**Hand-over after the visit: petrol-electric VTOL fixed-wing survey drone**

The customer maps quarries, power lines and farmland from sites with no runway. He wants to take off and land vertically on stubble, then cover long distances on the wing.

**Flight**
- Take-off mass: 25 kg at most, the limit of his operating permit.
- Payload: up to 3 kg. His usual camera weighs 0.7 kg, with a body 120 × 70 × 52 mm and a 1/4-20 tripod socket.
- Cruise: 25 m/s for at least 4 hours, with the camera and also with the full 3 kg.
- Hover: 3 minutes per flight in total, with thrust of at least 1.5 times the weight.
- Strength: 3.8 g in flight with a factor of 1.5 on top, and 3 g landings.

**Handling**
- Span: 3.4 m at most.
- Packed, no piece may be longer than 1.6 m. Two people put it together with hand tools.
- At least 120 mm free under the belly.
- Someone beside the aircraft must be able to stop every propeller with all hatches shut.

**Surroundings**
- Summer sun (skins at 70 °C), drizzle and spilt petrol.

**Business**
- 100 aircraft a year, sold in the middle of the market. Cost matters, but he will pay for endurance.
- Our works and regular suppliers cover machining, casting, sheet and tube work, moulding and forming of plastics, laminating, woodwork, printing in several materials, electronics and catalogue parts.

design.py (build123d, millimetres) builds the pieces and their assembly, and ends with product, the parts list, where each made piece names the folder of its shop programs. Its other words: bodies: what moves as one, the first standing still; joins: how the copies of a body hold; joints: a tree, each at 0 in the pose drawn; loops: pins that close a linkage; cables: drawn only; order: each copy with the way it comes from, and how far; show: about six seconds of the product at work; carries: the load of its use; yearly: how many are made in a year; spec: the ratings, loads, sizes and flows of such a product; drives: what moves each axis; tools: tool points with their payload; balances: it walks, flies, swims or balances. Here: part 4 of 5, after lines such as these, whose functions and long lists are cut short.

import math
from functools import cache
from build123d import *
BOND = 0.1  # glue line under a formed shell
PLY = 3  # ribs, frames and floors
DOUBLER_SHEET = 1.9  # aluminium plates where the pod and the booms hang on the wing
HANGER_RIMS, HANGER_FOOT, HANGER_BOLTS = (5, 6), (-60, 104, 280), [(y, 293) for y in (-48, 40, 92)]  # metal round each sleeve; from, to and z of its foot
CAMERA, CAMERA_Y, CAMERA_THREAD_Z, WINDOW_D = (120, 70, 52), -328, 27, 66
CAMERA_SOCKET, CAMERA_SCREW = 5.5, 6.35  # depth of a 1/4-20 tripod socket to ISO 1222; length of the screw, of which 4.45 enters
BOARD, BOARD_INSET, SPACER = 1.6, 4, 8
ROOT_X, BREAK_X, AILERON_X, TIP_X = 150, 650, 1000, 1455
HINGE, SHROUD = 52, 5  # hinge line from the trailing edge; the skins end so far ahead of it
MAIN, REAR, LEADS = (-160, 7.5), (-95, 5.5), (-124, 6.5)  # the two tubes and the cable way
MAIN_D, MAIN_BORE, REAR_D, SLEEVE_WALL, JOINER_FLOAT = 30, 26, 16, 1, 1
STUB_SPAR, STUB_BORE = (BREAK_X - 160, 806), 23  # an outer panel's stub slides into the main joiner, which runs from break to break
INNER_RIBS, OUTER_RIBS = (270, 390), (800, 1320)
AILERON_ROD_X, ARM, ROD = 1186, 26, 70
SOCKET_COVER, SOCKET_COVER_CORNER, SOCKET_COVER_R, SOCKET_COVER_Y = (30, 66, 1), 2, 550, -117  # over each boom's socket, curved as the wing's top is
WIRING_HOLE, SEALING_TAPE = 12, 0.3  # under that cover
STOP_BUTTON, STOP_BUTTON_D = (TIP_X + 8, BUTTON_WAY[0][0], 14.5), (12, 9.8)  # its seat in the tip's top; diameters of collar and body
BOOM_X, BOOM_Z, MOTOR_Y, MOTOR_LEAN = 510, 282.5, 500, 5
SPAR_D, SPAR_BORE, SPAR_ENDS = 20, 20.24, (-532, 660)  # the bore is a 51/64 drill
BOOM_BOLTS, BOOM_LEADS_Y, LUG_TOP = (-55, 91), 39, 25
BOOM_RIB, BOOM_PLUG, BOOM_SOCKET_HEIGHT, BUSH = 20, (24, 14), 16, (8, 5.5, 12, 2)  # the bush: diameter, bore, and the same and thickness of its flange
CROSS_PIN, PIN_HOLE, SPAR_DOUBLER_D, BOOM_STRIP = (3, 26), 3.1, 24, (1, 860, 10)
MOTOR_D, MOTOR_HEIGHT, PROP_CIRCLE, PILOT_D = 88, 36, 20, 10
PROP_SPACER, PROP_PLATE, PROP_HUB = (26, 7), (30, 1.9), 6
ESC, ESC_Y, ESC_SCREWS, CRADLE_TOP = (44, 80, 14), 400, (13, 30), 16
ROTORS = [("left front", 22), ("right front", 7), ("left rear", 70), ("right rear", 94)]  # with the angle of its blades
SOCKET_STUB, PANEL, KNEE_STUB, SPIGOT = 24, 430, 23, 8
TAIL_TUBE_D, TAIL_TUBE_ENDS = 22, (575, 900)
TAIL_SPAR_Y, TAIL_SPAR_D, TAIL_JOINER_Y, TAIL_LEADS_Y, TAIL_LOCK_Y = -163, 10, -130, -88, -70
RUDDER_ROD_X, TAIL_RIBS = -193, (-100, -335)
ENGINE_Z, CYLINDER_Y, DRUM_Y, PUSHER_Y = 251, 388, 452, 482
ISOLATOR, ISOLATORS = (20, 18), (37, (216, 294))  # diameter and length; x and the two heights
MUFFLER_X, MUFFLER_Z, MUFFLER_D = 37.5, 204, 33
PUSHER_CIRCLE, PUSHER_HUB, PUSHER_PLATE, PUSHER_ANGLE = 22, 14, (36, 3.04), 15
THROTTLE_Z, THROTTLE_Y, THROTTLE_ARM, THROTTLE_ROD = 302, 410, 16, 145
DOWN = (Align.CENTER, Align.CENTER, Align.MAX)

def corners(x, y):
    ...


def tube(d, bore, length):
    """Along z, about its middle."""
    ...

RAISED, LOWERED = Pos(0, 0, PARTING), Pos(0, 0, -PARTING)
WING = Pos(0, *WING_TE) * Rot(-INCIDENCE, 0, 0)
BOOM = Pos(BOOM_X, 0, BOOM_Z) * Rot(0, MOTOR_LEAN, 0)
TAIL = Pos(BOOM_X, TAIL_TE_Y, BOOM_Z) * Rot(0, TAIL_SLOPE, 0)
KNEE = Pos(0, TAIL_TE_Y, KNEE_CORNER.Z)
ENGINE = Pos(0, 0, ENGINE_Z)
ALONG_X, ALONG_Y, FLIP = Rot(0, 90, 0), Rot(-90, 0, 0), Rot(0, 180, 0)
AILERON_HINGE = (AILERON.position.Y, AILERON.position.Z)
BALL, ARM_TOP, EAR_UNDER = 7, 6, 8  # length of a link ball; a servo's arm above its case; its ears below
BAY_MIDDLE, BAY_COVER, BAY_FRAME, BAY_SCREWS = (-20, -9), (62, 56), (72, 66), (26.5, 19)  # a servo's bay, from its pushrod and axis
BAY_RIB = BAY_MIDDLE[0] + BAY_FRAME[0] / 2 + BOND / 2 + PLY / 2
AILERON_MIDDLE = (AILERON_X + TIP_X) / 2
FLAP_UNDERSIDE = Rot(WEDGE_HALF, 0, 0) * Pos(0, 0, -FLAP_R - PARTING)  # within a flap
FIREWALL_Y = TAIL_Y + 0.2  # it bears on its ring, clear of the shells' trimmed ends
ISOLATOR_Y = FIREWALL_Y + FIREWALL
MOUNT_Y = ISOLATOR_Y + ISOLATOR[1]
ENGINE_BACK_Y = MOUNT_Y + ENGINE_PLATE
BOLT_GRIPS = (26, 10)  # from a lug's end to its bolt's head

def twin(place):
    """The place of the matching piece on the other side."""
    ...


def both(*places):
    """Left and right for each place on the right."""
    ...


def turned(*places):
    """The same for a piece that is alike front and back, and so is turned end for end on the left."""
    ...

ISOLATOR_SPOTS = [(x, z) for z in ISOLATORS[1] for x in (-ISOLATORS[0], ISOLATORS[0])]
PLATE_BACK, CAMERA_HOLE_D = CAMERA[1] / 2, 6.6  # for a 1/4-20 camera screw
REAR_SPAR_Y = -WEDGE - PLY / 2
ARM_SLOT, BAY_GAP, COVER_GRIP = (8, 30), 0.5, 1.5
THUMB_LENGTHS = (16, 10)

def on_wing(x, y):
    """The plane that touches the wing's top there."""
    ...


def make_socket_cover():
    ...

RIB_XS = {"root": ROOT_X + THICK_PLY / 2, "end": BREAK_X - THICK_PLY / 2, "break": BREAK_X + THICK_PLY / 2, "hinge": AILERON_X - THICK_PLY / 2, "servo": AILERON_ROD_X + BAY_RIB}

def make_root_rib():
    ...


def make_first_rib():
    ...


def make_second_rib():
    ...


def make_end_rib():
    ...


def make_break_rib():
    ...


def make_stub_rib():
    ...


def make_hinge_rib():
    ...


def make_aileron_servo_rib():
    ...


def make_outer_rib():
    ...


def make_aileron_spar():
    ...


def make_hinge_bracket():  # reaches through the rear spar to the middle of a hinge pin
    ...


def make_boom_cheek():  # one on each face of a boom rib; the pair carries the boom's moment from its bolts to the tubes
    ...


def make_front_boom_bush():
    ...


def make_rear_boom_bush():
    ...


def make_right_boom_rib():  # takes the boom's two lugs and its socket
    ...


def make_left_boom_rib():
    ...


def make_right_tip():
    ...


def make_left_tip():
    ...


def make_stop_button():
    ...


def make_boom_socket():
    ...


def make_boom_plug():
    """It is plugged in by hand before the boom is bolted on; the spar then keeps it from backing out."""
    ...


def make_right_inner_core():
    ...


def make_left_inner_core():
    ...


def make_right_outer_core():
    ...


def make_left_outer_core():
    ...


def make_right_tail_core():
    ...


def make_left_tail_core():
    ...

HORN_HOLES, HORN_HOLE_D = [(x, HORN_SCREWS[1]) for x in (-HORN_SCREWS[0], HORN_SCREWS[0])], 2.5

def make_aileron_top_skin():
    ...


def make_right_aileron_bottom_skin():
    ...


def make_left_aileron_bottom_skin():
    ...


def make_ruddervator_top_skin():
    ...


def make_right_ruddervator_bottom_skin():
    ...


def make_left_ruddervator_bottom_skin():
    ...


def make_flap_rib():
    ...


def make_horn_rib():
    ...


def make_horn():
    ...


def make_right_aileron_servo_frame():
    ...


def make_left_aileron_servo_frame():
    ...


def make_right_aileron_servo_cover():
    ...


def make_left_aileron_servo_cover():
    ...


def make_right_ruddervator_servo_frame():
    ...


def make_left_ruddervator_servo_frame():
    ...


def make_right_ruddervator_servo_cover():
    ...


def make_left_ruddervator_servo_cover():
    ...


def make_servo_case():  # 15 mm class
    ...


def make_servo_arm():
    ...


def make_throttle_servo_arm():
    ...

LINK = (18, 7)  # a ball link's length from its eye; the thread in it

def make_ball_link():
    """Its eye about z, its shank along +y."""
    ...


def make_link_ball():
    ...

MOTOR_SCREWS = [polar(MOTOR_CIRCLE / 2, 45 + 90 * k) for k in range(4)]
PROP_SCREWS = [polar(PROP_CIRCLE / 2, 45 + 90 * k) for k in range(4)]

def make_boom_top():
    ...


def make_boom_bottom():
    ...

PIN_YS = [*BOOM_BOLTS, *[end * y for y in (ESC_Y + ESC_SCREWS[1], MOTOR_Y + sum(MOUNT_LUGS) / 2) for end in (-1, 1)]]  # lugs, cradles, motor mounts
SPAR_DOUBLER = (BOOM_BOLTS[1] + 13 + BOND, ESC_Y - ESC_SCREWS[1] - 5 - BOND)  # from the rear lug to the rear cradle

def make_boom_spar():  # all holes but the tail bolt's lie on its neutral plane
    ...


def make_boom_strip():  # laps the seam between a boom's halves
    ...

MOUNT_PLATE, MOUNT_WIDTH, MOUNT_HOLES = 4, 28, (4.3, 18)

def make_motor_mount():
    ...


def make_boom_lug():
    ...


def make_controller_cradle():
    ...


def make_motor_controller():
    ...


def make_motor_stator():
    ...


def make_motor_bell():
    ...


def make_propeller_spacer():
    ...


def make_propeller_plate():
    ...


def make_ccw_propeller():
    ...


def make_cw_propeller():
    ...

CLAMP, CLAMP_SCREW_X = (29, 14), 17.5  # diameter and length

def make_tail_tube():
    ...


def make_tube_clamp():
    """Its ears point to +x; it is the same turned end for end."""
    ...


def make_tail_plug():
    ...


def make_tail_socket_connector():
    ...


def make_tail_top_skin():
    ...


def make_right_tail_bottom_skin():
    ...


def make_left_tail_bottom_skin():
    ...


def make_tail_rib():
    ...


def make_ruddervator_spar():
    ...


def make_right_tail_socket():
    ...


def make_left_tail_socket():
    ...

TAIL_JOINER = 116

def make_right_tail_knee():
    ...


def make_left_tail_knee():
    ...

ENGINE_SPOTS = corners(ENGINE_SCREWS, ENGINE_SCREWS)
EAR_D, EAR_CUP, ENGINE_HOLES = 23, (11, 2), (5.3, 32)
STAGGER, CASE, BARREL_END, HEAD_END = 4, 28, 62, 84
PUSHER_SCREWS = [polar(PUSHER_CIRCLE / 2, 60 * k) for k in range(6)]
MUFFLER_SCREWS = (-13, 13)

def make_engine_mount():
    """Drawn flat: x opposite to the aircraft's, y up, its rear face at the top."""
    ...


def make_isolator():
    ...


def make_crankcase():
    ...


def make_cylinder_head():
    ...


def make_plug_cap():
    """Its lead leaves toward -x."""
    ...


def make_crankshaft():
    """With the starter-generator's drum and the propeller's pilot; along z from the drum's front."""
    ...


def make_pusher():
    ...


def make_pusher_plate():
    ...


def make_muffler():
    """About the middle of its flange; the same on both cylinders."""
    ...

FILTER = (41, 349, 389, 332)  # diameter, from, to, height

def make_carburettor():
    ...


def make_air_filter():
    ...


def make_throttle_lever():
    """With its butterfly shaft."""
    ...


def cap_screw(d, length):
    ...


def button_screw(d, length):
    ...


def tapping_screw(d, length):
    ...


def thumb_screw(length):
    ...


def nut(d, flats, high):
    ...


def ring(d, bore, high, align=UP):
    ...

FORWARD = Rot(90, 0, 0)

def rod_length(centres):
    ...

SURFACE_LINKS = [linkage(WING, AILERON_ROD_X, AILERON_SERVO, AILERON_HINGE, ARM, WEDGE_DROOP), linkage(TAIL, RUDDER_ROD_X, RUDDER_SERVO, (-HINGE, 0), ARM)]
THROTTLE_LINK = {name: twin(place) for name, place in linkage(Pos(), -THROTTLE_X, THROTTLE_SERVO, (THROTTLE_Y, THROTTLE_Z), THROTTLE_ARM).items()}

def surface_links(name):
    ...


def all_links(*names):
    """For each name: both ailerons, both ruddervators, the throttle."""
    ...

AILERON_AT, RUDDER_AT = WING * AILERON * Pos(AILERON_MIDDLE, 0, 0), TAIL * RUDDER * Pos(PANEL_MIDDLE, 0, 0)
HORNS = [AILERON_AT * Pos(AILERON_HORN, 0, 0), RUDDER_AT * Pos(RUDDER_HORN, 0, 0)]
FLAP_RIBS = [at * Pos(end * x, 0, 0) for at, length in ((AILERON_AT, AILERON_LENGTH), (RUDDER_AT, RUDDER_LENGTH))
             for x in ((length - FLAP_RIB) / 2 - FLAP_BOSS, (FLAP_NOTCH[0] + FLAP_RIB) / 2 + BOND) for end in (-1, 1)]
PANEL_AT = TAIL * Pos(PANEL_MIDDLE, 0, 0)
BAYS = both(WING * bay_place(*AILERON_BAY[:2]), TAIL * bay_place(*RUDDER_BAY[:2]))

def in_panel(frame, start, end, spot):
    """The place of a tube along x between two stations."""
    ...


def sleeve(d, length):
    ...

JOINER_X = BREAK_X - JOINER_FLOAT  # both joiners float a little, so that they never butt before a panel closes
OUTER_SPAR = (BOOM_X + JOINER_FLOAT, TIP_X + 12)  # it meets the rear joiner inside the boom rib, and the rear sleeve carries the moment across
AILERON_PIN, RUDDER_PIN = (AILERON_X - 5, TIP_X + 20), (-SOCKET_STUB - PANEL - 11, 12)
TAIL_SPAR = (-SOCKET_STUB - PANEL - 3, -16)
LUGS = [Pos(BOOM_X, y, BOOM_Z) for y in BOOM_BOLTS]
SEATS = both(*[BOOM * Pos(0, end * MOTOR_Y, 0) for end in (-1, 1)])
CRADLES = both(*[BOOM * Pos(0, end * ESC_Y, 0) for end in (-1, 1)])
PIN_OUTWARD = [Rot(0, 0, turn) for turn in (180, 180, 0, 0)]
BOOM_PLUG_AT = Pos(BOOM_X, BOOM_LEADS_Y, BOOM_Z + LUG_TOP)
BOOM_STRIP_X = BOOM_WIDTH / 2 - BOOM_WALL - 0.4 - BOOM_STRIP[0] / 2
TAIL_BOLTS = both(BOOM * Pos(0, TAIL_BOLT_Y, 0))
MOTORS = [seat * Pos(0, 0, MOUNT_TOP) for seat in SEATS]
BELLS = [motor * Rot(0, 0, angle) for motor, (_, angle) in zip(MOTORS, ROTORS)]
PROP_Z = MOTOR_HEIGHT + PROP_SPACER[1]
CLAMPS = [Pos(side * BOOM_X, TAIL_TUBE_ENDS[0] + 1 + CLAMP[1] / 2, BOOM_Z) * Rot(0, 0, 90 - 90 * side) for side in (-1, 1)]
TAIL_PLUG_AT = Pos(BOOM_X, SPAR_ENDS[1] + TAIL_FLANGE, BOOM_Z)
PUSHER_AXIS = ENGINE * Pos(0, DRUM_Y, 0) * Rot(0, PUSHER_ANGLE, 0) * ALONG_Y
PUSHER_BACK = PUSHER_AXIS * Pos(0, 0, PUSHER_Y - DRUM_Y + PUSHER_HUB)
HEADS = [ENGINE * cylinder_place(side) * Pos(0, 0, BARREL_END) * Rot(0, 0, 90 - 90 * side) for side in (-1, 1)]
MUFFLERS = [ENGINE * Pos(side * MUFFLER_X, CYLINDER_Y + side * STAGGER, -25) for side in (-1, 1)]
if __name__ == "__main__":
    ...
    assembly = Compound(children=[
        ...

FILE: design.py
        *[place * make_socket_cover() for place in both(WING * RAISED * on_wing(BOOM_X, SOCKET_COVER_Y).location * Pos(0, 0, SEALING_TAPE))],  # Socket cover
        WING * make_left_tip(),  # Left tip-1
        WING * make_right_tip(),  # Right tip-1
        *[place * make_stop_button() for place in both(WING * Pos(*STOP_BUTTON))],  # Stop button
        WING * make_left_boom_rib(),  # Left boom rib-1
        WING * make_right_boom_rib(),  # Right boom rib-1
        *[place * make_boom_cheek() for place in both(*[WING * Pos(BOOM_X + side * (BOOM_RIB + BOND + DOUBLER_SHEET) / 2, 0, 0) for side in (-1, 1)])],  # Boom cheek
        *[place * make_front_boom_bush() for place in both(LUGS[0] * Pos(0, 0, LUG_TOP))],  # Front boom bush
        *[place * make_rear_boom_bush() for place in both(LUGS[1] * Pos(0, 0, LUG_TOP))],  # Rear boom bush
        *[place * FLIP * make_boom_socket() for place in both(BOOM_PLUG_AT)],  # Boom socket
        *[place * make_boom_plug() for place in both(BOOM_PLUG_AT)],  # Boom plug
        WING * make_left_inner_core(),  # Left inner core-1
        WING * make_right_inner_core(),  # Right inner core-1
        WING * make_left_outer_core(),  # Left outer core-1
        WING * make_right_outer_core(),  # Right outer core-1
        *[place * make_root_rib() for place in both(WING * Pos(RIB_XS["root"], 0, 0))],  # Root rib
        *[place * make_first_rib() for place in both(WING * Pos(INNER_RIBS[0], 0, 0))],  # First rib
        *[place * make_second_rib() for place in both(WING * Pos(INNER_RIBS[1], 0, 0))],  # Second rib
        *[place * make_end_rib() for place in both(WING * Pos(RIB_XS["end"], 0, 0))],  # End rib
        *[place * make_break_rib() for place in both(WING * Pos(RIB_XS["break"], 0, 0))],  # Break rib
        *[place * make_stub_rib() for place in both(WING * Pos(OUTER_RIBS[0], 0, 0))],  # Stub rib
        *[place * make_hinge_rib() for place in both(WING * Pos(RIB_XS["hinge"], 0, 0))],  # Hinge rib
        *[place * make_aileron_servo_rib() for place in both(WING * Pos(RIB_XS["servo"], 0, 0))],  # Aileron servo rib
        *[place * make_outer_rib() for place in both(WING * Pos(OUTER_RIBS[1], 0, 0))],  # Outer rib
        *[place * make_aileron_spar() for place in turned(WING * Pos(AILERON_MIDDLE - SPIGOT / 2, REAR_SPAR_Y, 0))],  # Aileron spar
        *[place * sleeve(MAIN_D, BREAK_X - ROOT_X) for place in both(in_panel(WING, ROOT_X, BREAK_X, MAIN))],  # Main wing sleeve
        *[place * sleeve(REAR_D, BREAK_X - ROOT_X) for place in both(in_panel(WING, ROOT_X, BREAK_X, REAR))],  # Rear wing sleeve
        *[place * tube(MAIN_BORE, STUB_BORE, STUB_SPAR[1] - STUB_SPAR[0]) for place in both(in_panel(WING, *STUB_SPAR, MAIN))],  # Stub spar
        *[place * tube(REAR_D, REAR_D - 4, OUTER_SPAR[1] - OUTER_SPAR[0]) for place in both(in_panel(WING, *OUTER_SPAR, REAR))],  # Outer spar

        *[place * make_aileron_top_skin() for place in both(AILERON_AT * RAISED)],  # Aileron top skin
        twin(AILERON_AT * LOWERED) * make_left_aileron_bottom_skin(),  # Left aileron bottom skin-1
        AILERON_AT * LOWERED * make_right_aileron_bottom_skin(),  # Right aileron bottom skin-1
        *[place * make_ruddervator_top_skin() for place in both(RUDDER_AT * RAISED)],  # Ruddervator top skin
        twin(RUDDER_AT * LOWERED) * make_left_ruddervator_bottom_skin(),  # Left ruddervator bottom skin-1
        RUDDER_AT * LOWERED * make_right_ruddervator_bottom_skin(),  # Right ruddervator bottom skin-1
        *[place * make_flap_rib() for place in both(*FLAP_RIBS)],  # Flap rib
        *[place * make_hinge_bracket() for place in both(WING * Pos(AILERON_MIDDLE, *AILERON_HINGE), RUDDER_AT)],  # Hinge bracket
        *[place * make_horn_rib() for place in both(*HORNS)],  # Horn rib
        *[place * make_horn() for place in both(*HORNS)],  # Horn
        *[place * FLAP_UNDERSIDE * Pos(x, y, -2) * FLIP * tapping_screw(2.2, 9.5) for x, y in HORN_HOLES for place in both(*HORNS)],  # Horn screw
        *[place * ring(3, 0, AILERON_PIN[1] - AILERON_PIN[0], Align.CENTER) for place in both(in_panel(WING, *AILERON_PIN, AILERON_HINGE))],  # Aileron hinge pin
        *[place * ring(3, 0, RUDDER_PIN[1] - RUDDER_PIN[0], Align.CENTER) for place in both(in_panel(TAIL, *RUDDER_PIN, (-HINGE, 0)))],  # Ruddervator hinge pin
        WING * make_left_aileron_servo_frame(),  # Left aileron servo frame-1
        WING * make_right_aileron_servo_frame(),  # Right aileron servo frame-1
        WING * make_left_aileron_servo_cover(),  # Left aileron servo cover-1
        WING * make_right_aileron_servo_cover(),  # Right aileron servo cover-1
        twin(TAIL) * make_left_ruddervator_servo_frame(),  # Left ruddervator servo frame-1
        TAIL * make_right_ruddervator_servo_frame(),  # Right ruddervator servo frame-1
        twin(TAIL) * make_left_ruddervator_servo_cover(),  # Left ruddervator servo cover-1
        TAIL * make_right_ruddervator_servo_cover(),  # Right ruddervator servo cover-1
        *[place * Pos(x, y, -COVER_GRIP) * FLIP * tapping_screw(2.2, 9.5) for place in BAYS for x, y in corners(*BAY_SCREWS)],  # Cover screw
        *[place * make_servo_case() for place in surface_links("case")],  # Servo case
        *[place * make_servo_arm() for place in surface_links("arm")],  # Servo arm
        THROTTLE_LINK["case"] * make_servo_case(),  # Throttle servo case-1
        THROTTLE_LINK["arm"] * make_throttle_servo_arm(),  # Throttle servo arm-1
        *[place * cap_screw(2, 8) for place in all_links("screw 0", "screw 1")],  # Servo screw
        *[place * nut(2, 4, 1.6) for place in all_links("nut 0", "nut 1")],  # Servo nut
        *[place * make_ball_link() for place in all_links("near", "far")],  # Ball link
        *[place * make_link_ball() for place in all_links("near", "far")],  # Link ball
        *[place * ring(3, 0, rod_length(ROD), DOWN) for place in surface_links("rod")],  # Pushrod
        THROTTLE_LINK["rod"] * ring(3, 0, rod_length(THROTTLE_ROD), DOWN),  # Throttle rod-1
        *[place * nut(3, 5.5, 2.4) for place in all_links("near nut", "far nut")],  # Rod nut
        *[place * Pos(0, 0, BALL / 2) * cap_screw(3, 10) for place in [*all_links("near"), THROTTLE_LINK["far"]]],  # Arm screw
        *[place * Pos(0, 0, BALL / 2) * cap_screw(3, 16) for place in surface_links("far")],  # Horn bolt
        *[place * Pos(0, 0, -BALL / 2 - 3) * FLIP * nut(3, 5.5, 4) for place in surface_links("far")],  # Horn nut

        *[place * make_boom_top() for place in both(BOOM * RAISED)],  # Boom top
        *[place * make_boom_bottom() for place in both(BOOM * LOWERED * FLIP)],  # Boom bottom
        *[place * make_boom_spar() for place in both(BOOM)],  # Boom spar
        *[place * tube(SPAR_DOUBLER_D, SPAR_D + 0.15, SPAR_DOUBLER[1] - SPAR_DOUBLER[0]) for place in both(BOOM * Pos(0, sum(SPAR_DOUBLER) / 2, 0) * ALONG_Y)],  # Spar doubler
        *[place * make_boom_strip() for place in both(*[BOOM * Pos(side * BOOM_STRIP_X, 0, 0) for side in (-1, 1)])],  # Boom strip
        *[place * ring(CROSS_PIN[0], 0, CROSS_PIN[1]) for place in both(*[BOOM * Pos(-CROSS_PIN[1] / 2, y, 0) * ALONG_X for y in PIN_YS])],  # Cross pin
        *[place * make_boom_lug() for place in turned(*LUGS)],  # Boom lug
        *[place * cap_screw(5, 35) for place in both(LUGS[0] * Pos(0, 0, LUG_TOP + BOLT_GRIPS[0]))],  # Front boom bolt
        *[place * cap_screw(5, 20) for place in both(LUGS[1] * Pos(0, 0, LUG_TOP + BOLT_GRIPS[1]))],  # Rear boom bolt
        *[seat * turn * make_motor_mount() for seat, turn in zip(SEATS, PIN_OUTWARD)],  # Motor mount
        *[place * turn * make_controller_cradle() for place, turn in zip(CRADLES, PIN_OUTWARD)],  # Controller cradle
        *[place * Pos(0, 0, CRADLE_TOP) * make_motor_controller() for place in CRADLES],  # Motor controller
        *[place * Pos(x, y, CRADLE_TOP + 3) * tapping_screw(2.9, 9.5) for place in CRADLES for x, y in corners(*ESC_SCREWS)],  # Controller screw
        *[motor * make_motor_stator() for motor in MOTORS],  # Motor stator
        *[motor * Pos(x, y, -MOUNT_PLATE) * FLIP * cap_screw(4, 10) for motor in MOTORS for x, y in MOTOR_SCREWS],  # Motor screw
        *[bell * make_motor_bell() for bell in BELLS],  # Motor bell
        *[bell * Pos(0, 0, MOTOR_HEIGHT) * make_propeller_spacer() for bell in BELLS],  # Propeller spacer
        *[bell * Pos(0, 0, PROP_Z) * make_ccw_propeller() for bell in BELLS[::3]],  # CCW propeller
        *[bell * Pos(0, 0, PROP_Z) * make_cw_propeller() for bell in BELLS[1:3]],  # CW propeller
        *[bell * Pos(0, 0, PROP_Z + PROP_HUB) * make_propeller_plate() for bell in BELLS],  # Propeller plate
        *[bell * Pos(x, y, PROP_Z + PROP_HUB + PROP_PLATE[1]) * cap_screw(3, 20) for bell in BELLS for x, y in PROP_SCREWS],  # Propeller screw

        *[place * make_tail_tube() for place in both(BOOM)],  # Tail tube
        *[place * Pos(0, 0, TAIL_TUBE_D / 2) * button_screw(4, 30) for place in TAIL_BOLTS],  # Tail bolt
        *[place * Pos(0, 0, -TAIL_TUBE_D / 2) * FLIP * nut(4, 7, 5) for place in TAIL_BOLTS],  # Tail nut
        *[place * make_tube_clamp() for place in CLAMPS],  # Tube clamp
        *[place * Pos(CLAMP_SCREW_X, 0, 6) * thumb_screw(12) for place in CLAMPS],  # Clamp screw
        *[place * make_tail_socket_connector() for place in both(TAIL_PLUG_AT * ALONG_Y)],  # Tail connector
        *[place * make_tail_plug() for place in both(TAIL_PLUG_AT * FORWARD)],  # Tail plug
        twin(TAIL) * make_left_tail_socket(),  # Left tail socket-1
        TAIL * make_right_tail_socket(),  # Right tail socket-1
        KNEE * make_left_tail_knee(),  # Left tail knee-1
        KNEE * make_right_tail_knee(),  # Right tail knee-1
        KNEE * Pos(0, TAIL_JOINER_Y, 0) * ALONG_X * tube(12, 10, TAIL_JOINER),  # Tail joiner-1
        *[place * make_tail_top_skin() for place in both(PANEL_AT * RAISED)],  # Tail top skin
        twin(PANEL_AT * LOWERED) * make_left_tail_bottom_skin(),  # Left tail bottom skin-1
        PANEL_AT * LOWERED * make_right_tail_bottom_skin(),  # Right tail bottom skin-1
        twin(TAIL) * make_left_tail_core(),  # Left tail core-1
        TAIL * make_right_tail_core(),  # Right tail core-1
        *[place * make_tail_rib() for place in both(*[TAIL * Pos(x, 0, 0) for x in (RUDDER_ROD_X + BAY_RIB, *TAIL_RIBS)])],  # Tail rib
        *[place * make_ruddervator_spar() for place in both(PANEL_AT * Pos(0, REAR_SPAR_Y, 0))],  # Ruddervator spar
        *[place * tube(TAIL_SPAR_D, TAIL_SPAR_D - 2, TAIL_SPAR[1] - TAIL_SPAR[0]) for place in both(in_panel(TAIL, *TAIL_SPAR, (TAIL_SPAR_Y, 0)))],  # Tail spar

        *[Pos(x, ISOLATOR_Y, z) * ALONG_Y * make_isolator() for x, z in ISOLATOR_SPOTS],  # Isolator
        *[Pos(x, FIREWALL_Y, z) * FORWARD * button_screw(5, 10) for x, z in ISOLATOR_SPOTS],  # Firewall screw
        ENGINE * Pos(0, MOUNT_Y, 0) * Rot(0, 0, 180) * FORWARD * make_engine_mount(),  # Engine mount-1
        *[Pos(x, ENGINE_BACK_Y - EAR_CUP[1], z) * ALONG_Y * button_screw(5, 10) for x, z in ISOLATOR_SPOTS],  # Mount screw
        *[ENGINE * Pos(x, MOUNT_Y, z) * FORWARD * cap_screw(5, 12) for x, z in ENGINE_SPOTS],  # Engine screw
        ENGINE * make_crankcase(),  # Crankcase-1
        *[head * make_cylinder_head() for head in HEADS],  # Cylinder head
        *[head * Pos(0, 0, HEAD_END - BARREL_END) * make_plug_cap() for head in HEADS],  # Plug cap
        ENGINE * make_carburettor(),  # Carburettor-1
        THROTTLE_LINK["lever"] * make_throttle_lever(),  # Throttle lever-1
        Pos(0, FILTER[1], FILTER[3]) * ALONG_Y * make_air_filter(),  # Air filter-1
        *[place * make_muffler() for place in MUFFLERS],  # Muffler
        *[place * Pos(0, y, -24) * FLIP * cap_screw(4, 30) for place in MUFFLERS for y in MUFFLER_SCREWS],  # Muffler screw
        PUSHER_AXIS * make_crankshaft(),  # Crankshaft-1
        PUSHER_BACK * FLIP * make_pusher(),  # Pusher-1
        PUSHER_BACK * make_pusher_plate(),  # Pusher plate-1
        *[PUSHER_BACK * Pos(x, y, PUSHER_PLATE[1]) * cap_screw(4, 25) for x, y in PUSHER_SCREWS],  # Pusher screw
        PUSHER_BACK * Pos(0, 0, PUSHER_PLATE[1]) * button_screw(4, 12),  # Pusher centre screw-1
    ])

# ---------------------------------------------------------------- the product

SIDES = ((1, "Left", -1), (2, "Right", 1))  # copy number, name, sign of x
WHITE, CARBON = "#eef1f0 paint", "#1c1c1e plastic"


def made(material, finish, *names):
    return {name: {"folder": name.lower().replace(" ", "_"), "material": material, "finish": finish} for name in names}


def handed(*names):
    return [f"{side} {name}" for name in names for _, side, _ in SIDES]


def bought(what, material, finish, grams=None, threads=(), **more):
    return {"bought": what, "material": material, "finish": finish, **({"grams": grams} if grams else {}), **({"threads": list(threads)} if threads else {}), **more}


def thread(d, pitch, start, end, male=False):
    return {"male": male, "d": d, "pitch": pitch, "from": list(start), "to": list(end)}


def carbon(what, d, bore, length):
    return bought(f"carbon fibre {what} {d:g} x {bore:g} x {round(length)}", "carbon fibre", CARBON, round(math.pi / 4 * (d * d - bore * bore) * length * 0.00155, 1))


def standard(name, black=False):
    return {"bought": name, **({"finish": "blackened steel"} if black else {})}


def thumb(length):
    return bought(f"knurled thumb screw M4x{length}", "aluminium", "black plastic", 3, [thread(4, 0.7, (0, 0, 0), (0, 0, -length), True)])


MOTOR = "outrunner motor 8120, 170 rpm/V, 12S, 40 A, 70 A for seconds, two shielded ball bearings"
PETROL_ENGINE = "two-stroke petrol motor, flat twin, 40 cc, 3 kW, with starter-generator, Hall sensor and head temperature sensor"
SURFACE_SERVO = "digital servo 36 x 15, 8.4 V, 2.1 N m, steel gears, 26 mm arm"
THROTTLE_SERVO_NAME = "digital servo 36 x 15, 8.4 V, 2.1 N m, steel gears, 16 mm arm"
BALL_LINK = "ball link M3"
SLEEVE, SPAR_TUBE = "tube with 45 degree plies", "tube with lengthwise and hoop plies"
POURED_FOAM = "two-part rigid polyurethane pouring foam, 30 kg/m3"

PIECES = {
    **made("ASA", WHITE, "Pod bottom", "Pod top", "Nose hatch", "Boom top", "Boom bottom", "Tail top skin", "Aileron top skin", "Ruddervator top skin",
           *handed("inner top skin", "inner bottom skin", "outer top skin", "outer bottom skin", "tail bottom skin", "aileron bottom skin", "ruddervator bottom skin")),
    **made("ASA", "#9a9ca8 plastic", "Socket cover"),
    **made("ASA", "black plastic", "Nose flange", "Boom strip", *handed("chine strip")),
    **made("PA12", WHITE, "Deck hatch", "Tank tray", "Air scoop", *handed("root fairing", "tip", "tail socket", "tail knee", "aileron servo cover", "ruddervator servo cover")),
    **made("PA12", "dark grey plastic", "Deck flange", "Hatch tongue", "Nose plug", "Horn rib", "Horn", "Controller cradle", "Firewall ring", "Hinge bracket",
           *handed("boom rib", "aileron servo frame", "ruddervator servo frame")),
    **made("PA12", "white plastic", "Flap rib", "Front saddle", "Rear saddle"),
    **made("PA12", "#b9743c paint", "Antenna base"),
    **made("plywood", "plywood", "Nose frame", "Bay frame", "Front frame", "Rear frame", "Engine stay", "Wing bearer", "Front floor", "Battery stop", "Root rib", "First rib",
           "Second rib", "End rib", "Break rib", "Stub rib", "Hinge rib", "Aileron servo rib", "Outer rib", "Aileron spar", "Tail rib", "Ruddervator spar"),
    **made("aluminium 7075-T6", WHITE, "Front legs", "Rear legs"),
    **made("aluminium 7075-T6", "anodised aluminium", "Wing hanger", "Boom cheek"),
    **made("aluminium 6061-T6", WHITE, "Pitot sleeve", "Firewall"),
    **made("aluminium 6061-T6", "aluminium", "Leg plate", "Lock pin", "Lock block", "Boom lug", "Front boom bush", "Rear boom bush", "Motor mount", "Propeller spacer"),
    **made("aluminium 6061-T6", "#151515 anodised aluminium", "Propeller plate", "Pusher plate"),
    **made("aluminium 6061-T6", "#9c1420 anodised aluminium", "Engine mount"),
    **made("aluminium 5052-H32", "aluminium", "Payload plate"),
    **made("HDPE", "#e8e4d0 plastic", "Fuel tank"),
    **made("foam", "dark grey rubber", "Battery pad"),
    **made("FR4", "green plastic", "Power board", "Servo board"),

    "Main pod sleeve": carbon("tube", MAIN_D + 2 * SLEEVE_WALL, MAIN_D, 2 * ROOT_X - 1),
    "Rear pod sleeve": carbon("tube", REAR_D + 2 * SLEEVE_WALL, REAR_D, 2 * ROOT_X - 1),
    "Main wing sleeve": carbon(SLEEVE, MAIN_D + 2 * SLEEVE_WALL, MAIN_D, BREAK_X - ROOT_X),
    "Rear wing sleeve": carbon(SPAR_TUBE, REAR_D + 2 * SLEEVE_WALL, REAR_D, BREAK_X - ROOT_X),
    "Main joiner": carbon(SPAR_TUBE, MAIN_D, MAIN_BORE, 2 * JOINER_X),
    "Rear joiner": carbon(SPAR_TUBE, REAR_D, REAR_D - 2, 2 * BOOM_X),
    "Stub spar": carbon(SPAR_TUBE, MAIN_BORE, STUB_BORE, STUB_SPAR[1] - STUB_SPAR[0]),
    "Outer spar": carbon(SPAR_TUBE, REAR_D, REAR_D - 4, OUTER_SPAR[1] - OUTER_SPAR[0]),
    "Boom spar": carbon("tube", SPAR_D, SPAR_D - 4, SPAR_ENDS[1] - SPAR_ENDS[0]),  # its supplier drills it in one set-up
    "Spar doubler": carbon("tube", SPAR_DOUBLER_D, SPAR_D, SPAR_DOUBLER[1] - SPAR_DOUBLER[0]),
    "Tail tube": carbon("tube", TAIL_TUBE_D, SPAR_D, TAIL_TUBE_ENDS[1] - TAIL_TUBE_ENDS[0]),  # its supplier slits and drills it
    "Tail spar": carbon("tube", TAIL_SPAR_D, TAIL_SPAR_D - 2, TAIL_SPAR[1] - TAIL_SPAR[0]),
    "Tail joiner": carbon("tube", 12, 10, TAIL_JOINER),
    "Aileron hinge pin": bought("carbon fibre rod 3 x 480", "carbon fibre", CARBON, 5),
    "Ruddervator hinge pin": bought("carbon fibre rod 3 x 477", "carbon fibre", CARBON, 5),
    **{name: bought(POURED_FOAM, "foam", "#e6dcae plastic", grams) for panel, grams in (("inner core", 79), ("outer core", 70), ("tail core", 23)) for name in handed(panel)},

    "Motor stator": bought(MOTOR, "aluminium", "#1a1a1a paint", 330, [thread(4, 0.7, (x, y, 0), (x, y, 8)) for x, y in MOTOR_SCREWS]),
    "Motor bell": bought(MOTOR, "aluminium", "#141414 paint", 210, [thread(3, 0.5, (x, y, MOTOR_HEIGHT), (x, y, MOTOR_HEIGHT - 6)) for x, y in PROP_SCREWS]),
    "Motor controller": bought("brushless motor controller 12S 80 A, aluminium case", "aluminium", "#6a6c70 paint", 85),
    "CCW propeller": bought("carbon propeller 24 x 7.2, counter-clockwise", "carbon fibre", "#45464e plastic", 62),
    "CW propeller": bought("carbon propeller 24 x 7.2, clockwise", "carbon fibre", "#45464e plastic", 62),
    "Pusher": bought("carbon pusher propeller 16 x 12", "carbon fibre", CARBON, 65),
    "Crankcase": bought(PETROL_ENGINE, "aluminium", "aluminium", 760, [*[thread(5, 0.8, (x, ENGINE_BACK_Y, z), (x, ENGINE_BACK_Y + 8, z)) for x, z in ENGINE_SPOTS],
                        *[thread(4, 0.7, (side * MUFFLER_X, CYLINDER_Y + side * STAGGER + y, -25), (side * MUFFLER_X, CYLINDER_Y + side * STAGGER + y, -16)) for side in (-1, 1) for y in MUFFLER_SCREWS]]),
    "Cylinder head": bought(PETROL_ENGINE, "aluminium", "#1a1a1a paint", 70),
    "Plug cap": bought(PETROL_ENGINE, "stainless steel", "stainless steel", 25),
    "Crankshaft": bought(PETROL_ENGINE, "steel", "#161616 paint", 520, [thread(4, 0.7, (x, y, z), (x, y, z - 10)) for x, y, z in [*[(*spot, PUSHER_Y - DRUM_Y) for spot in PUSHER_SCREWS], (0, 0, PUSHER_Y - DRUM_Y + PUSHER_HUB - 1)]]),
    "Carburettor": bought(PETROL_ENGINE, "aluminium", "#3a3c3c paint", 90),
    "Throttle lever": bought(PETROL_ENGINE, "aluminium", "#b01820 paint", 8, [thread(3, 0.5, (0, THROTTLE_ARM, ARM_TOP), (0, THROTTLE_ARM, ARM_TOP - 3))]),
    "Air filter": bought(PETROL_ENGINE, "PA6", "black plastic", 25),
    "Muffler": bought("aluminium canister muffler for a 20 cc cylinder", "aluminium", "#a0522d paint", 60),
    "Isolator": bought("silicone bobbin isolator 20 x 18, M5 female both ends", "silicone", "black rubber", 12, [thread(5, 0.8, (0, 0, z), (0, 0, z + 7.5)) for z in (0, ISOLATOR[1] - 7.5)]),
    "Ignition": bought("twin capacitor-discharge ignition 8.4 V 1 A, with a speed output", "aluminium", "aluminium", 150),
    "Power unit": bought("starter-generator power unit: starts from 12S with 100 A in the phases for 3 s, charges 25 V 200 W, reports its state, charging current and the head temperature on a serial line", "aluminium", "#2a2a2c paint", 220),
    "Contactor": bought("solid-state contactor 60 V 120 A, 250 A for 10 s, with pre-charge, on while an outside contact is closed", "aluminium", "#2a2a2c paint", 100),
    "Tank stopper": bought("expanding tank stopper 24 for petrol, with three barbs, a float valve in its vent, level probe 5 to 12 V 10 mA and weighted pick-up", "rubber NBR", "aluminium", 40),
    "Bubble trap": bought("bubble trap tank 60 ml with filter", "PA6", "#e8e4d0 plastic", 35),
    "Tank pad": bought("self-adhesive closed-cell NBR foam pad 20 x 40 x 4", "foam", "black rubber", 0.5),
    "Tank strap": bought("hook-and-loop strap 20 x 600", "fabric", "black fabric", 10),
    "Battery strap": bought("hook-and-loop strap 20 x 550", "fabric", "black fabric", 9),
    **{name: bought("hook-and-loop strap 20 x 250", "fabric", "black fabric", 4) for name in ("Trap strap", "Ignition strap", "Power unit strap")},
    "Lift battery": bought("lithium polymer pack 6S 22.2 V 10 Ah 25C, with protection and thermistor", "lithium polymer", "#23324f plastic", 1400),
    "Avionics battery": bought("lithium polymer pack 6S 22.2 V 4.5 Ah, with protection and thermistor", "lithium polymer", "#8a2020 plastic", 650),
    "Power socket": bought("keyed anti-spark socket, two 8 mm bullets, 150 A, 250 A for 10 s", "PA6", "black plastic", 16),
    "Battery plug": bought("keyed anti-spark plug, two 8 mm bullets, 150 A, 250 A for 10 s", "PA6", "black plastic", 16),
    "Arming plug": bought("keyed anti-spark arming plug, two 8 mm bullets, with a 150 A 58 V slow fuse in its loop", "PA6", "#c0281e plastic", 30),
    **{f"{use} {half}": bought(f"XT60 {half}", "PA6", "#e0b000 plastic", 4) for use in ("Avionics", "Motor") for half in ("socket", "plug")},
    "Grommet": bought("silicone grommet for a 10 mm hole in 3 mm, bore 7", "silicone", "black rubber", 0.5),
    "Autopilot": bought("autopilot 5 V 3 W, triple inertial unit and two barometers", "aluminium", "#d8641c plastic", 80),
    "Damper pad": bought("self-adhesive damping pad 12 x 12 x 4", "foam", "dark grey rubber", 0.3),
    "Radio": bought("telemetry and control radio 900 MHz, 5 V 4 W", "aluminium", "aluminium", 35),
    "Air data unit": bought("airspeed sensor 5 V 0.1 W", "ABS", "black plastic", 12),
    "Radar": bought("radar altimeter 24 GHz, 5 V 1.5 W", "ABS", "black plastic", 70),
    "GNSS antenna": bought("GNSS receiver with antenna, 5 V 0.5 W", "ASA", "white plastic", 25),
    "Compass": bought("three-axis compass on a CAN lead, 5 V 0.2 W", "ABS", "black plastic", 10),
    "Strobe": bought("anti-collision strobe 8 V 1 W", "PC", "black plastic", 6),
    "Vent nipple": bought("bulkhead elbow vent for 3 mm fuel hose, with a mast and a flame gauze", "aluminium", "aluminium", 3),
    "Filler coupling": bought("self-sealing bulkhead elbow fuelling coupling for 3 mm petrol hose", "brass", "brass", 6),
    "Stop button": bought("sealed push-button 10, closes when pressed, 12 V 0.1 A", "PA6", "#c0281e plastic", 5),
    "Stop relay": bought("latching two-pole relay 60 V 2 A, 5 V coils", "PA6", "black plastic", 4),
    "Stop switch": bought("sealed two-pole toggle switch 60 V 3 A, with a locking lever", "stainless steel", "stainless steel", 9),
    "Aerial": bought("stub aerial 900 MHz", "ABS", "black plastic", 8),
    "Pitot tube": bought("pitot tube 4 x 185", "stainless steel", "stainless steel", 18),  # the sensor takes static pressure inside the vented pod
    "Camera": bought("mapping camera 42 MP, 35 mm lens, 8 V 5 W", "aluminium", "black plastic", 700, [thread(6.35, 1.27, (0, PLATE_BACK, CAMERA_THREAD_Z), (0, PLATE_BACK - CAMERA_SOCKET, CAMERA_THREAD_Z))]),
    "Camera screw": bought("camera screw 1/4-20 x 1/4 inch", "stainless steel", "stainless steel", 3.5, [thread(6.35, 1.27, (0, 0, 0), (0, 0, -CAMERA_SCREW), True)]),
    "Servo case": bought(SURFACE_SERVO, "aluminium", "black plastic", 38),
    "Servo arm": bought(SURFACE_SERVO, "aluminium", "#5a1c18 paint", 4, [thread(3, 0.5, (0, ARM, ARM_TOP), (0, ARM, ARM_TOP - 3))]),
    "Throttle servo case": bought(THROTTLE_SERVO_NAME, "aluminium", "black plastic", 38),
    "Throttle servo arm": bought(THROTTLE_SERVO_NAME, "aluminium", "#5a1c18 paint", 3, [thread(3, 0.5, (0, THROTTLE_ARM, ARM_TOP), (0, THROTTLE_ARM, ARM_TOP - 3))]),
    "Ball link": bought(BALL_LINK, "PA6", "black plastic", 0.6, [thread(3, 0.5, (0, LINK[0], 0), (0, LINK[0] - LINK[1] - 1, 0))]),
    "Link ball": bought(BALL_LINK, "brass", "brass", 0.6),
    "Root socket": bought("keyed wing socket, 4 power contacts 60 A and 10 signal contacts", "PA6", "black plastic", 12),
    "Root plug": bought("keyed wing plug, 4 power contacts 60 A and 10 signal contacts", "PA6", "black plastic", 12),
    **{f"Boom {half}": bought(f"keyed {half} with side entry, 4 power contacts 60 A and 7 signal contacts", "PA6", "black plastic", 12) for half in ("socket", "plug")},
    "Break socket": bought("keyed servo socket, 5 contacts 5 A", "PA6", "black plastic", 2),
    "Break plug": bought("keyed servo plug, 5 contacts 5 A", "PA6", "black plastic", 2),
    "Tail connector": bought("keyed round socket 16, 3 contacts 5 A", "PA6", "black plastic", 4),
    "Tail plug": bought("keyed round plug 16, 3 contacts 5 A", "PA6", "black plastic", 5),
    "Tube clamp": bought("slit tube clamp 22", "aluminium", "#1a1a1a paint", 14, [thread(4, 0.7, (CLAMP_SCREW_X, 0, -0.75), (CLAMP_SCREW_X, 0, -6))]),
    **{name: bought(f"wing-head hatch screw M4x{length}", "stainless steel", "#8c8f92 paint", 3, [thread(4, 0.7, (0, 0, 0), (0, 0, -length), True)]) for name, length in (("Hatch fastener", 12), ("Nose fastener", 8))},
    "Receptacle": bought("bonding nut M4", "aluminium", "aluminium", 1, [thread(4, 0.7, (0, 0, 0), (0, 0, -6))]),
    **{name: bought("tee nut M4", "steel", "zinc steel", 1, [thread(4, 0.7, (0, 0, -1), (0, 0, PLY - 0.2))]) for name in ("Tee nut", "Contactor nut")},
    "Board spacer": bought("hexagon spacer M3 x 8, male and female", "brass", "brass", 2, [thread(3, 0.5, (0, 0, 0), (0, 0, -6), True), thread(3, 0.5, (0, 0, SPACER), (0, 0, SPACER - 6))]),
    "Long thumb screw": thumb(THUMB_LENGTHS[0]), "Thumb screw": thumb(THUMB_LENGTHS[1]), "Clamp screw": thumb(12),
    # Screws and nuts on metal threads are set with medium threadlocker, and thumb and hatch screws have a nylon patch
    "Insert": standard("INSERT M4x6"), "Lock screw": standard("ISO4026 M4x10"),
    "Leg screw": standard("ISO7380 M5x16"), "Firewall screw": standard("ISO7380 M5x10"),
    "Ring screw": standard("ISO7380 M4x10"), "Ring washer": standard("ISO7089 M4"), "Tray screw": standard("ISO7380 M4x10"), "Tray washer": standard("ISO7089 M4"),
    "Hanger screw": standard("ISO7380 M4x12"), "Hanger washer": standard("ISO7089 M4"), "Hanger nut": standard("ISO10511 M4"),
    "Contactor screw": standard("ISO7380 M4x8"),
    "Tail bolt": standard("ISO7380 M4x30", True), "Tail nut": standard("ISO10511 M4", True), "Cross pin": standard("ISO2338 3x26"),
    "Mount screw": standard("ISO7380 M5x10"), "Engine screw": standard("ISO4762 M5x12"), "Muffler screw": standard("ISO4762 M4x30"),
    "Pusher screw": standard("ISO4762 M4x25"), "Pusher centre screw": standard("ISO7380 M4x12"),
    "Spacer nut": standard("ISO4032 M3"), "Rod nut": standard("ISO4032 M3"), "Board screw": standard("ISO7380 M3x6"), "Payload screw": standard("ISO7380 M4x6"),
    "Horn screw": standard("TAPPING 2.2x9.5"), "Cover screw": standard("TAPPING 2.2x9.5"), "Controller screw": standard("TAPPING 2.9x9.5"),
    "Servo screw": standard("ISO4762 M2x8"), "Servo nut": standard("ISO4032 M2"),
    "Pushrod": standard(f"ROD M3x{rod_length(ROD)}"), "Throttle rod": standard(f"ROD M3x{rod_length(THROTTLE_ROD)}"),
    "Arm screw": standard("ISO4762 M3x10", True), "Horn bolt": standard("ISO4762 M3x16", True), "Horn nut": standard("ISO10511 M3", True),
    "Front boom bolt": standard("ISO4762 M5x35", True), "Rear boom bolt": standard("ISO4762 M5x20", True),
    "Motor screw": standard("ISO4762 M4x10"), "Propeller screw": standard("ISO4762 M3x20", True),
}


def copies(name, *numbers):
    return [f"{name}-{n}" for n in numbers]


def first(count, name):
    return copies(name, *range(1, count + 1))


def on_side(n, name, count):
    """The first copies of a piece that stands alternately left and right."""
    return copies(name, *range(n, 2 * count + 1, 2))


def xyz(vector):
    return [round(value, 4) for value in Vector(vector)]


def sided(sign, vector):
    x, y, z = xyz(vector)
    return [sign * x, y, z]


# Bodies, joints and drives. Up is positive on every control surface.
PROPELLERS = ["CCW propeller-1", "CW propeller-1", "CW propeller-2", "CCW propeller-2"]
SURFACES = [(2 * k + n, f"{side.lower()} {kind}", side, sign, k) for k, kind in enumerate(("aileron", "ruddervator")) for n, side, sign in SIDES]
THROWS, THROTTLE_THROW = ([-28, 22], [-20, 28]), [-37, 37]
LIFT_TORQUE = 2.2  # 40 A at 0.056 N m an ampere; the hover at 25 kg takes 1.8 to 1.9
BODIES, JOINTS, LOOPS, DRIVES = {"airframe": ["Pod bottom-1"]}, [], [], []


def hinge(name, on, at, axis, **more):
    JOINTS.append({"name": name, "type": "hinge", "on": on, "moves": name, "at": xyz(at), "axis": xyz(axis), **more})


def servo_drive(name, k, link, pivot, sign, throw, servo, rod):
    """The servo's arm, the pushrod and the lever of what it moves make a parallelogram."""
    axis = Plane(link["case"]).z_dir
    axis = sided(sign, axis * math.copysign(sign, axis.X))
    BODIES[f"{name} servo"] = [servo[1], f"Arm screw-{k}", f"Link ball-{k}"]
    BODIES[f"{name} rod"] = [rod, *copies("Ball link", k, k + 5), *copies("Rod nut", k, k + 5)]
    hinge(f"{name} servo", "airframe", sided(sign, link["case"].position), axis, range=throw)
    hinge(f"{name} rod", f"{name} servo", sided(sign, link["near"].position), axis)
    hinge(name, "airframe", sided(sign, pivot.position), axis)
    LOOPS.append({"between": [f"{name} rod", name], "at": sided(sign, link["far"].position), "axis": axis})  # both ends of the rod are ball links
    DRIVES.append({"joint": f"{name} servo", "by": servo, "rated": 1.5, "peak": 2.1, "speed": 400, "brake": False})


for k, ((corner, _), motor, blades) in enumerate(zip(ROTORS, MOTORS, PROPELLERS), 1):
    BODIES[f"{corner} rotor"] = [f"Motor bell-{k}", f"Propeller spacer-{k}", blades, f"Propeller plate-{k}", *copies("Propeller screw", *range(4 * k - 3, 4 * k + 1))]
    hinge(f"{corner} rotor", "airframe", motor.position, Plane(motor).z_dir)
    DRIVES.append({"joint": f"{corner} rotor", "by": [f"Motor stator-{k}", f"Motor bell-{k}"], "rated": LIFT_TORQUE, "peak": 3.2, "speed": 6000 * 6, "brake": False})  # its controller brakes it electrically

BODIES["pusher"] = ["Crankshaft-1", "Pusher-1", "Pusher plate-1", "Pusher centre screw-1", *first(6, "Pusher screw")]
hinge("pusher", "airframe", PUSHER_AXIS.position, (0, 1, 0))
DRIVES.append({"joint": "pusher", "by": ["Crankcase-1", "Crankshaft-1"], "rated": 3, "peak": 3.5, "speed": 8500 * 6, "brake": False})


def surface_pieces(k, name, side, kind):
    """Its bottom skin, top skin and ribs."""
    n = k - 2 * kind
    return f"{side} {name.split()[1]} bottom skin-1", f"{name.split()[1].title()} top skin-{n}", [*copies("Flap rib", *range(8 * kind + n, 8 * kind + 9, 2)), f"Horn rib-{k}"]


for k, name, side, sign, kind in SURFACES:
    bottom, top, ribs = surface_pieces(k, name, side, kind)
    BODIES[name] = [bottom, top, *ribs, f"Horn-{k}", *copies("Horn screw", k, k + 4), f"Horn bolt-{k}", f"Horn nut-{k}", f"Link ball-{k + 5}"]
    servo_drive(name, k, SURFACE_LINKS[kind], HORNS[kind], sign, THROWS[kind], [f"Servo case-{k}", f"Servo arm-{k}"], f"Pushrod-{k}")

BODIES["throttle"] = ["Throttle lever-1", "Arm screw-6", "Link ball-10"]
servo_drive("throttle", 5, THROTTLE_LINK, THROTTLE_LINK["lever"], 1, THROTTLE_THROW, ["Throttle servo case-1", "Throttle servo arm-1"], "Throttle rod-1")


# Joins and order of assembly
JOINS = []
X, Y, Z = Vector(1, 0, 0), Vector(0, 1, 0), Vector(0, 0, 1)
WING_UP = Plane(WING).z_dir


def join(how, these, those):
    listed = lambda names: [names] if isinstance(names, str) else names
    JOINS.extend([a, b, how] for a in listed(these) for b in listed(those))


def put(names, way=None, travel=40, **more):
    return {"put": [names] if isinstance(names, str) else names, **({"from": xyz(way), "travel": travel} if way else {}), **more}


def group(name, steps, way, travel=40, **more):
    """Built aside, then put in."""
    return [{"group": name, "steps": steps}, put(f"@{name}", way, travel, **more)]


def outward(place):
    return Plane(place).z_dir


def servo_on(holder, k, servo, way, lowered=None):
    return [put(holder), put(servo, lowered or way, 40), put(copies("Servo screw", k, k + 5), way, 20), put(copies("Servo nut", k, k + 5), -way, 20)]


def ball_link(k):
    return [f"Ball link-{k}", f"Link ball-{k}"]


def rod_with_nuts(rod, k, along):
    return [put(rod), put(f"Rod nut-{k}", -along, 15), put(f"Rod nut-{k + 5}", along, 15)]


def control_surface(k, up, aft, out, pin):
    """Builds a surface, hangs it on its pin and links it to its servo."""
    _, name, side, sign, kind = SURFACES[k - 1]
    bottom, top, ribs = surface_pieces(k, name, side, kind)
    under = Vector(sided(sign, -outward(HORNS[kind] * FLAP_UNDERSIDE)))
    along = Vector(sided(sign, Plane(SURFACE_LINKS[kind]["near"]).y_dir))
    join("glue", ribs, [bottom, top])
    join("glue", top, bottom)
    cover, skyward = f"{side} {name.split()[1]} servo cover-1", outward(BAYS[k - 1])
    return [*group(f"{name} servo", servo_on(cover, k, [f"Servo case-{k}", f"Servo arm-{k}"], out, skyward), -skyward, 50),
            put(copies("Cover screw", *range(4 * k - 3, 4 * k + 1)), -skyward, 20),
            *group(name, [put(bottom), put(ribs, up), put(top, up), put(f"Horn-{k}", under), put(copies("Horn screw", k, k + 4), under, 15)], aft, 80),
            put(pin, out, 500),
            *group(f"{name} link", [*rod_with_nuts(f"Pushrod-{k}", k, along), put(ball_link(k), -along, 15), put(ball_link(k + 5), along, 15)], out, 15),
            put([f"Arm screw-{k}", f"Horn bolt-{k}"], out, 20), put(f"Horn nut-{k}", -out, 10)]


def boom_rib(n, side, out):
    rib, cheeks, fittings = f"{side} boom rib-1", on_side(n, "Boom cheek", 2), [f"Front boom bush-{n}", f"Rear boom bush-{n}"]
    join("glue", rib, cheeks + fittings)
    return [put(rib), put(fittings, Z), put(cheeks[0], -out, 10), put(cheeks[1], out, 10)]


def rear_spar_on(spar, k, up):
    join("glue", spar, f"Hinge bracket-{k}")
    return group(spar.lower(), [put(spar), put(f"Hinge bracket-{k}", -Plane(WING).y_dir if k < 3 else -Y, 25)], up)


def foamed(core, skins):
    join("glue", core, skins)
    return put(core, in_place="poured")


def inner_panel(n, side, out):
    bottom, top = f"{side} inner bottom skin-1", f"{side} inner top skin-1"
    ribs = [*[f"{name} rib-{n}" for name in ("Root", "First", "Second", "End")], f"{side} boom rib-1"]
    sleeves = [f"Main wing sleeve-{n}", f"Rear wing sleeve-{n}"]
    join("glue", ribs, [bottom, top, *sleeves])
    join("glue", on_side(n, "Boom cheek", 2), sleeves)
    join("glue", top, bottom)
    join("glue", ribs[0], [f"Root plug-{n}", *on_side(n, "Lock pin", 2)])
    join("glue", ribs[3], [f"Break socket-{n}", f"Lock block-{n}"])
    join("glue", ribs[4], f"Boom socket-{n}")
    join("glue", top, f"Socket cover-{n}")  # on sealing tape, which peels off
    return [put(bottom), put(ribs[:4], WING_UP, 60), *group(f"{side} boom rib", boom_rib(n, side, out), WING_UP, 60), put(sleeves, out, 520),
            put(f"Lock block-{n}", WING_UP, 50),
            put(on_side(n, "Lock pin", 2), -out, 20), put(top, WING_UP, 60), foamed(f"{side} inner core-1", [bottom, top]),
            put(f"Root plug-{n}", -out, 20), put(f"Break socket-{n}", out, 20), put(f"Boom socket-{n}", -Z), put(f"Socket cover-{n}", WING_UP, 10)]


def outer_panel(n, side, out):
    bottom, top, frame = f"{side} outer bottom skin-1", f"{side} outer top skin-1", f"{side} aileron servo frame-1"
    ribs = [f"{name} rib-{n}" for name in ("Break", "Stub", "Hinge", "Aileron servo", "Outer")]
    join("glue", frame, [bottom, top, ribs[3]])
    join("glue", [*ribs, f"Aileron spar-{n}", f"{side} tip-1"], [bottom, top])
    join("glue", top, bottom)
    join("glue", f"Outer spar-{n}", [*ribs, f"{side} tip-1"])
    join("glue", f"Stub spar-{n}", ribs[:2])
    join("glue", ribs[0], [f"Break plug-{n}", f"Lock pin-{n + 4}"])
    join("glue", f"Aileron hinge pin-{n}", [ribs[2], f"{side} tip-1"])
    join("glue", f"{side} tip-1", f"Stop button-{n}")  # bedded in sealant
    return [put(bottom), put(ribs, WING_UP, 60), put(frame, WING_UP),
            *rear_spar_on(f"Aileron spar-{n}", n, WING_UP), put([f"Stub spar-{n}", f"Outer spar-{n}"], -out, 850), put(f"Lock pin-{n + 4}", -out, 20),
            put(top, WING_UP, 60), foamed(f"{side} outer core-1", [bottom, top]), put(f"{side} tip-1", out, 30), put(f"Stop button-{n}", WING_UP, 20), put(f"Break plug-{n}", -out, 20),
            *control_surface(n, outward(AILERON_AT), Plane(AILERON_AT).y_dir, out, f"Aileron hinge pin-{n}")]


def boom(n, side, sign):
    up, out = Vector(sided(sign, outward(BOOM))), Vector(sided(sign, Plane(BOOM).x_dir))
    spar, shells, strips = f"Boom spar-{n}", [f"Boom bottom-{n}", f"Boom top-{n}"], on_side(n, "Boom strip", 2)
    steps = [put(spar)]
    for k, way in ((n, -Y), (n + 2, Y)):
        pinned = [f"Boom lug-{k}", f"Controller cradle-{k}", f"Motor mount-{k}"]
        slid = [pinned[0], *[f"Spar doubler-{n}"] * (way == Y), *pinned[1:]]
        pins = copies("Cross pin", k, k + 4, k + 8)
        join("glue", spar, slid)
        join("glue", pinned[2], shells)
        for pin, fitting in zip(pins, pinned):
            join("glue", pin, [fitting, spar])
        steps += [*[put(name, way, 620) for name in slid], put(pins, out)]
    join("glue", *shells)
    join("glue", strips, shells)
    join("glue", spar, f"Tail connector-{n}")
    steps += [put(f"Tail connector-{n}", Y, 20), put(shells[0], -up), put(strips, up), put(shells[1], up)]
    for k in (n, n + 2):
        four = range(4 * k - 3, 4 * k + 1)
        steps += [put(f"Motor controller-{k}", up), put(copies("Controller screw", *four), up, 25), put([f"Motor stator-{k}", f"Motor bell-{k}"], up), put(copies("Motor screw", *four), -up, 45)]
    return steps


def tail_half(n, side, sign):
    up, out = Vector(sided(sign, outward(TAIL))), Vector(sided(sign, Plane(TAIL).x_dir))
    bottom, top, socket, knee = f"{side} tail bottom skin-1", f"Tail top skin-{n}", f"{side} tail socket-1", f"{side} tail knee-1"
    ribs, frame = on_side(n, "Tail rib", 3), f"{side} ruddervator servo frame-1"
    join("glue", frame, [bottom, top, ribs[0]])
    join("glue", [*ribs, f"Ruddervator spar-{n}", socket, knee], [bottom, top])
    join("glue", top, bottom)
    join("glue", f"Tail spar-{n}", [*ribs, socket, knee])
    join("glue", f"Tail tube-{n}", socket)
    join("glue", f"Ruddervator hinge pin-{n}", [socket, knee])
    join("clamp", f"Tail tube-{n}", [f"Tube clamp-{n}", f"Boom spar-{n}"])
    return [put(bottom), put(ribs, up), put(frame, up),
            *rear_spar_on(f"Ruddervator spar-{n}", n + 2, up), put(f"Tail spar-{n}", out, 450), put(top, up), foamed(f"{side} tail core-1", [bottom, top]), put(socket, out, 30), put(knee, -out, 30),
            *control_surface(n + 2, up, Y, out, f"Ruddervator hinge pin-{n}"), put(f"Tail tube-{n}", -Y, 80), put(f"Tube clamp-{n}", -Y, 25)]


def hung_bearer(n, out):
    screws, washers, nuts = [on_side(n, f"Hanger {name}", len(HANGER_BOLTS)) for name in ("screw", "washer", "nut")]
    join("glue", f"Wing hanger-{n}", [f"Wing bearer-{n}", *POD_SLEEVES])
    return [put(f"Wing bearer-{n}"), put(f"Wing hanger-{n}", out, 10), put(washers, -out, 10), put(screws, -out, 15), put(nuts, out, 15)]


def fitted_saddle(n, outboard):
    saddle, plate, inserts, pads = SADDLES[n - 1], f"Leg plate-{n}", copies("Insert", 9 + 2 * n, 10 + 2 * n), copies("Tank pad", 2 * n - 1, 2 * n)
    join("glue", saddle, [plate, *pads, *BEARERS, LEG_FRAMES[n - 1], "Pod bottom-1"])
    join("press", saddle, inserts)
    return group(f"saddle {n}", [put(saddle), put(inserts, -Z, 20), put(plate, outboard, 50), put(pads, -outboard, 10)], X)


def board_on(name, numbers, sockets):
    join("solder", name, sockets)
    return [put(copies("Board spacer", *numbers), -Y, 15), put(copies("Spacer nut", *numbers), Y, 10), *group(name.lower(), [put(name), put(sockets, -Y, 10)], -Y, 15),
            put(copies("Board screw", *numbers), -Y, 10)]


BEARERS, STAYS, LEG_FRAMES = first(2, "Wing bearer"), first(2, "Engine stay"), ["Front frame-1", "Rear frame-1"]
POD_SLEEVES, FAIRINGS, CHINE_STRIPS = ["Main pod sleeve-1", "Rear pod sleeve-1"], ["Left root fairing-1", "Right root fairing-1"], ["Left chine strip-1", "Right chine strip-1"]
RING_INSERTS, FLANK_FITTINGS, SADDLES = copies("Insert", *range(6, 11)), ["Vent nipple-1", "Filler coupling-1"], ["Front saddle-1", "Rear saddle-1"]
SOCKETS, PLUGS = [*first(3, "Power socket"), "Avionics socket-1"], [*first(2, "Battery plug"), "Arming plug-1", "Avionics plug-1"]

# Structural glue; both bulkheads are bonded to the shell all round
join("glue", BEARERS, ["Pod bottom-1", *LEG_FRAMES, *POD_SLEEVES])
join("glue", LEG_FRAMES, ["Pod bottom-1", "Pod top-1"])
join("glue", "Front floor-1", ["Front frame-1", "Nose frame-1", "Bay frame-1", "Pod bottom-1", *first(2, "Battery stop")])
join("glue", STAYS, "Rear frame-1")
join("glue", CHINE_STRIPS, ["Pod bottom-1", "Pod top-1", *LEG_FRAMES])
join("glue", "Pod bottom-1", ["Pod top-1", "Nose frame-1", "Bay frame-1", "Firewall ring-1", "Nose plug-1", "Air scoop-1"])
join("glue", "Pod top-1", ["Nose flange-1", "Deck flange-1", "Firewall ring-1", "Nose plug-1", "Antenna base-1", *FAIRINGS])
join("glue", FAIRINGS, POD_SLEEVES)
join("glue", "Deck flange-1", [*first(4, "Receptacle"), "Rear frame-1"])
join("glue", "Right tail knee-1", ["Tail joiner-1", "Lock pin-7"])
for pair in (("Nose flange-1", "Receptacle-5"), ("Nose hatch-1", "Hatch tongue-1"), ("Nose plug-1", "Pitot sleeve-1"), ("Pitot sleeve-1", "Pitot tube-1"), ("Battery stop-1", "Battery pad-1"),
             *zip(LEG_FRAMES, first(2, "Leg plate")), *zip(FAIRINGS, first(2, "Root socket"))):
    join("glue", *pair)

# Bedded in sealant, under panel nuts that aren't drawn
join("glue", "Pod bottom-1", [*FLANK_FITTINGS, "Stop switch-1"])
join("glue", "Pod top-1", ["Strobe-1", "Aerial-1"])

# Light units outside the tank's and engine's bays are stuck on with mounting tape, which peels off for a change
join("glue", first(4, "Damper pad"), ["Front floor-1", "Autopilot-1"])
for pair in (("Antenna base-1", "GNSS antenna-1"), ("Front frame-1", "Radio-1"), ("Front floor-1", "Air data unit-1"), ("Pod bottom-1", "Radar-1"), ("Nose frame-1", "Compass-1")):
    join("glue", *pair)

# The knurled inserts are melted in, tee nuts hold by their prongs, the stopper is expanded by its screw and plugs hold by their contacts
for n, _, _ in SIDES:
    join("press", FAIRINGS[n - 1], on_side(n, "Insert", 2))
    join("press", f"Boom socket-{n}", f"Boom plug-{n}")
    join("press", f"Tail connector-{n}", f"Tail plug-{n}")
join("press", "Firewall ring-1", RING_INSERTS)
join("press", "Front floor-1", first(4, "Tee nut"))
join("press", "Front frame-1", first(2, "Contactor nut"))
for pair in (("Left tail knee-1", "Insert-5"), ("Fuel tank-1", "Tank stopper-1"), *zip(SOCKETS, PLUGS), *zip(first(5, "Motor socket"), first(5, "Motor plug"))):
    join("press", *pair)

# The straps run through slots in what carries them, are glued to its back and close by hook and loop
for straps, carrier, held in ((first(2, "Tank strap"), "Tank tray-1", "Fuel tank-1"), ("Trap strap-1", SADDLES[1], "Bubble trap-1"), (first(2, "Battery strap"), "Front floor-1", first(2, "Lift battery")),
                              ("Ignition strap-1", STAYS[0], "Ignition-1"), ("Power unit strap-1", STAYS[1], "Power unit-1")):
    join("glue", straps, carrier)
    join("tie", straps, held)

BULKHEAD_STEPS = [
    put("Front frame-1"), *board_on("Power board-1", range(1, 5), SOCKETS[:3] + first(5, "Motor socket")), *board_on("Servo board-1", range(5, 9), SOCKETS[3:] + ["Stop relay-1"]),
    put(first(2, "Contactor nut"), Y, 15), put(["Contactor-1", "Radio-1"], -Y), put(first(2, "Contactor screw"), -Y, 15),
]
FLOOR_STEPS = [put("Front floor-1"), put(first(4, "Tee nut"), -Z), put(["Air data unit-1", *first(2, "Battery stop"), *first(4, "Damper pad")], Z), put(["Autopilot-1", "Battery pad-1"], Z)]
THROTTLE_STEPS = [
    *servo_on(STAYS[0], 5, ["Throttle servo case-1", "Throttle servo arm-1"], -X), put("Ignition-1", -X), put("Ignition strap-1", in_place="tied"),
    *group("throttle rod", [put("Throttle rod-1"), put("Rod nut-5", -Y, 15), put(ball_link(5), -Y, 15)], -X, 20), put("Arm screw-5", -X, 20),
]
FRAME_STEPS = [
    *hung_bearer(1, -X), *fitted_saddle(1, -Y), *fitted_saddle(2, Y), put("Bubble trap-1", Z), put("Trap strap-1", in_place="tied"),
    *group("right bearer", hung_bearer(2, X), X), *group("bulkhead", BULKHEAD_STEPS, -Y), put("Rear frame-1", Y),
    *group("floor", FLOOR_STEPS, -Y), put("Nose frame-1", -Y), put("Compass-1", -Y, 15), put("Bay frame-1", -Z), put(first(5, "Motor plug"), -Y, 20),
    *group("throttle stay", THROTTLE_STEPS, Y), *group("power stay", [put(STAYS[1]), put("Power unit-1", X), put("Power unit strap-1", in_place="tied")], Y),
    put(CHINE_STRIPS[0], -X), put(CHINE_STRIPS[1], X),
]
FIREWALL_STEPS = [put("Firewall-1"), put(first(4, "Grommet"), Y, 15), put(first(4, "Isolator"), Y), put(first(4, "Firewall screw"), -Y)]
TANK_STEPS = [put("Tank tray-1"), put("Fuel tank-1", Z), put("Tank stopper-1", Z, 130), put(first(2, "Tank strap"), in_place="tied")]
ENGINE_UNIT = ["Crankcase-1", "Crankshaft-1", *first(2, "Cylinder head"), *first(2, "Plug cap"), "Carburettor-1", "Throttle lever-1", "Air filter-1"]
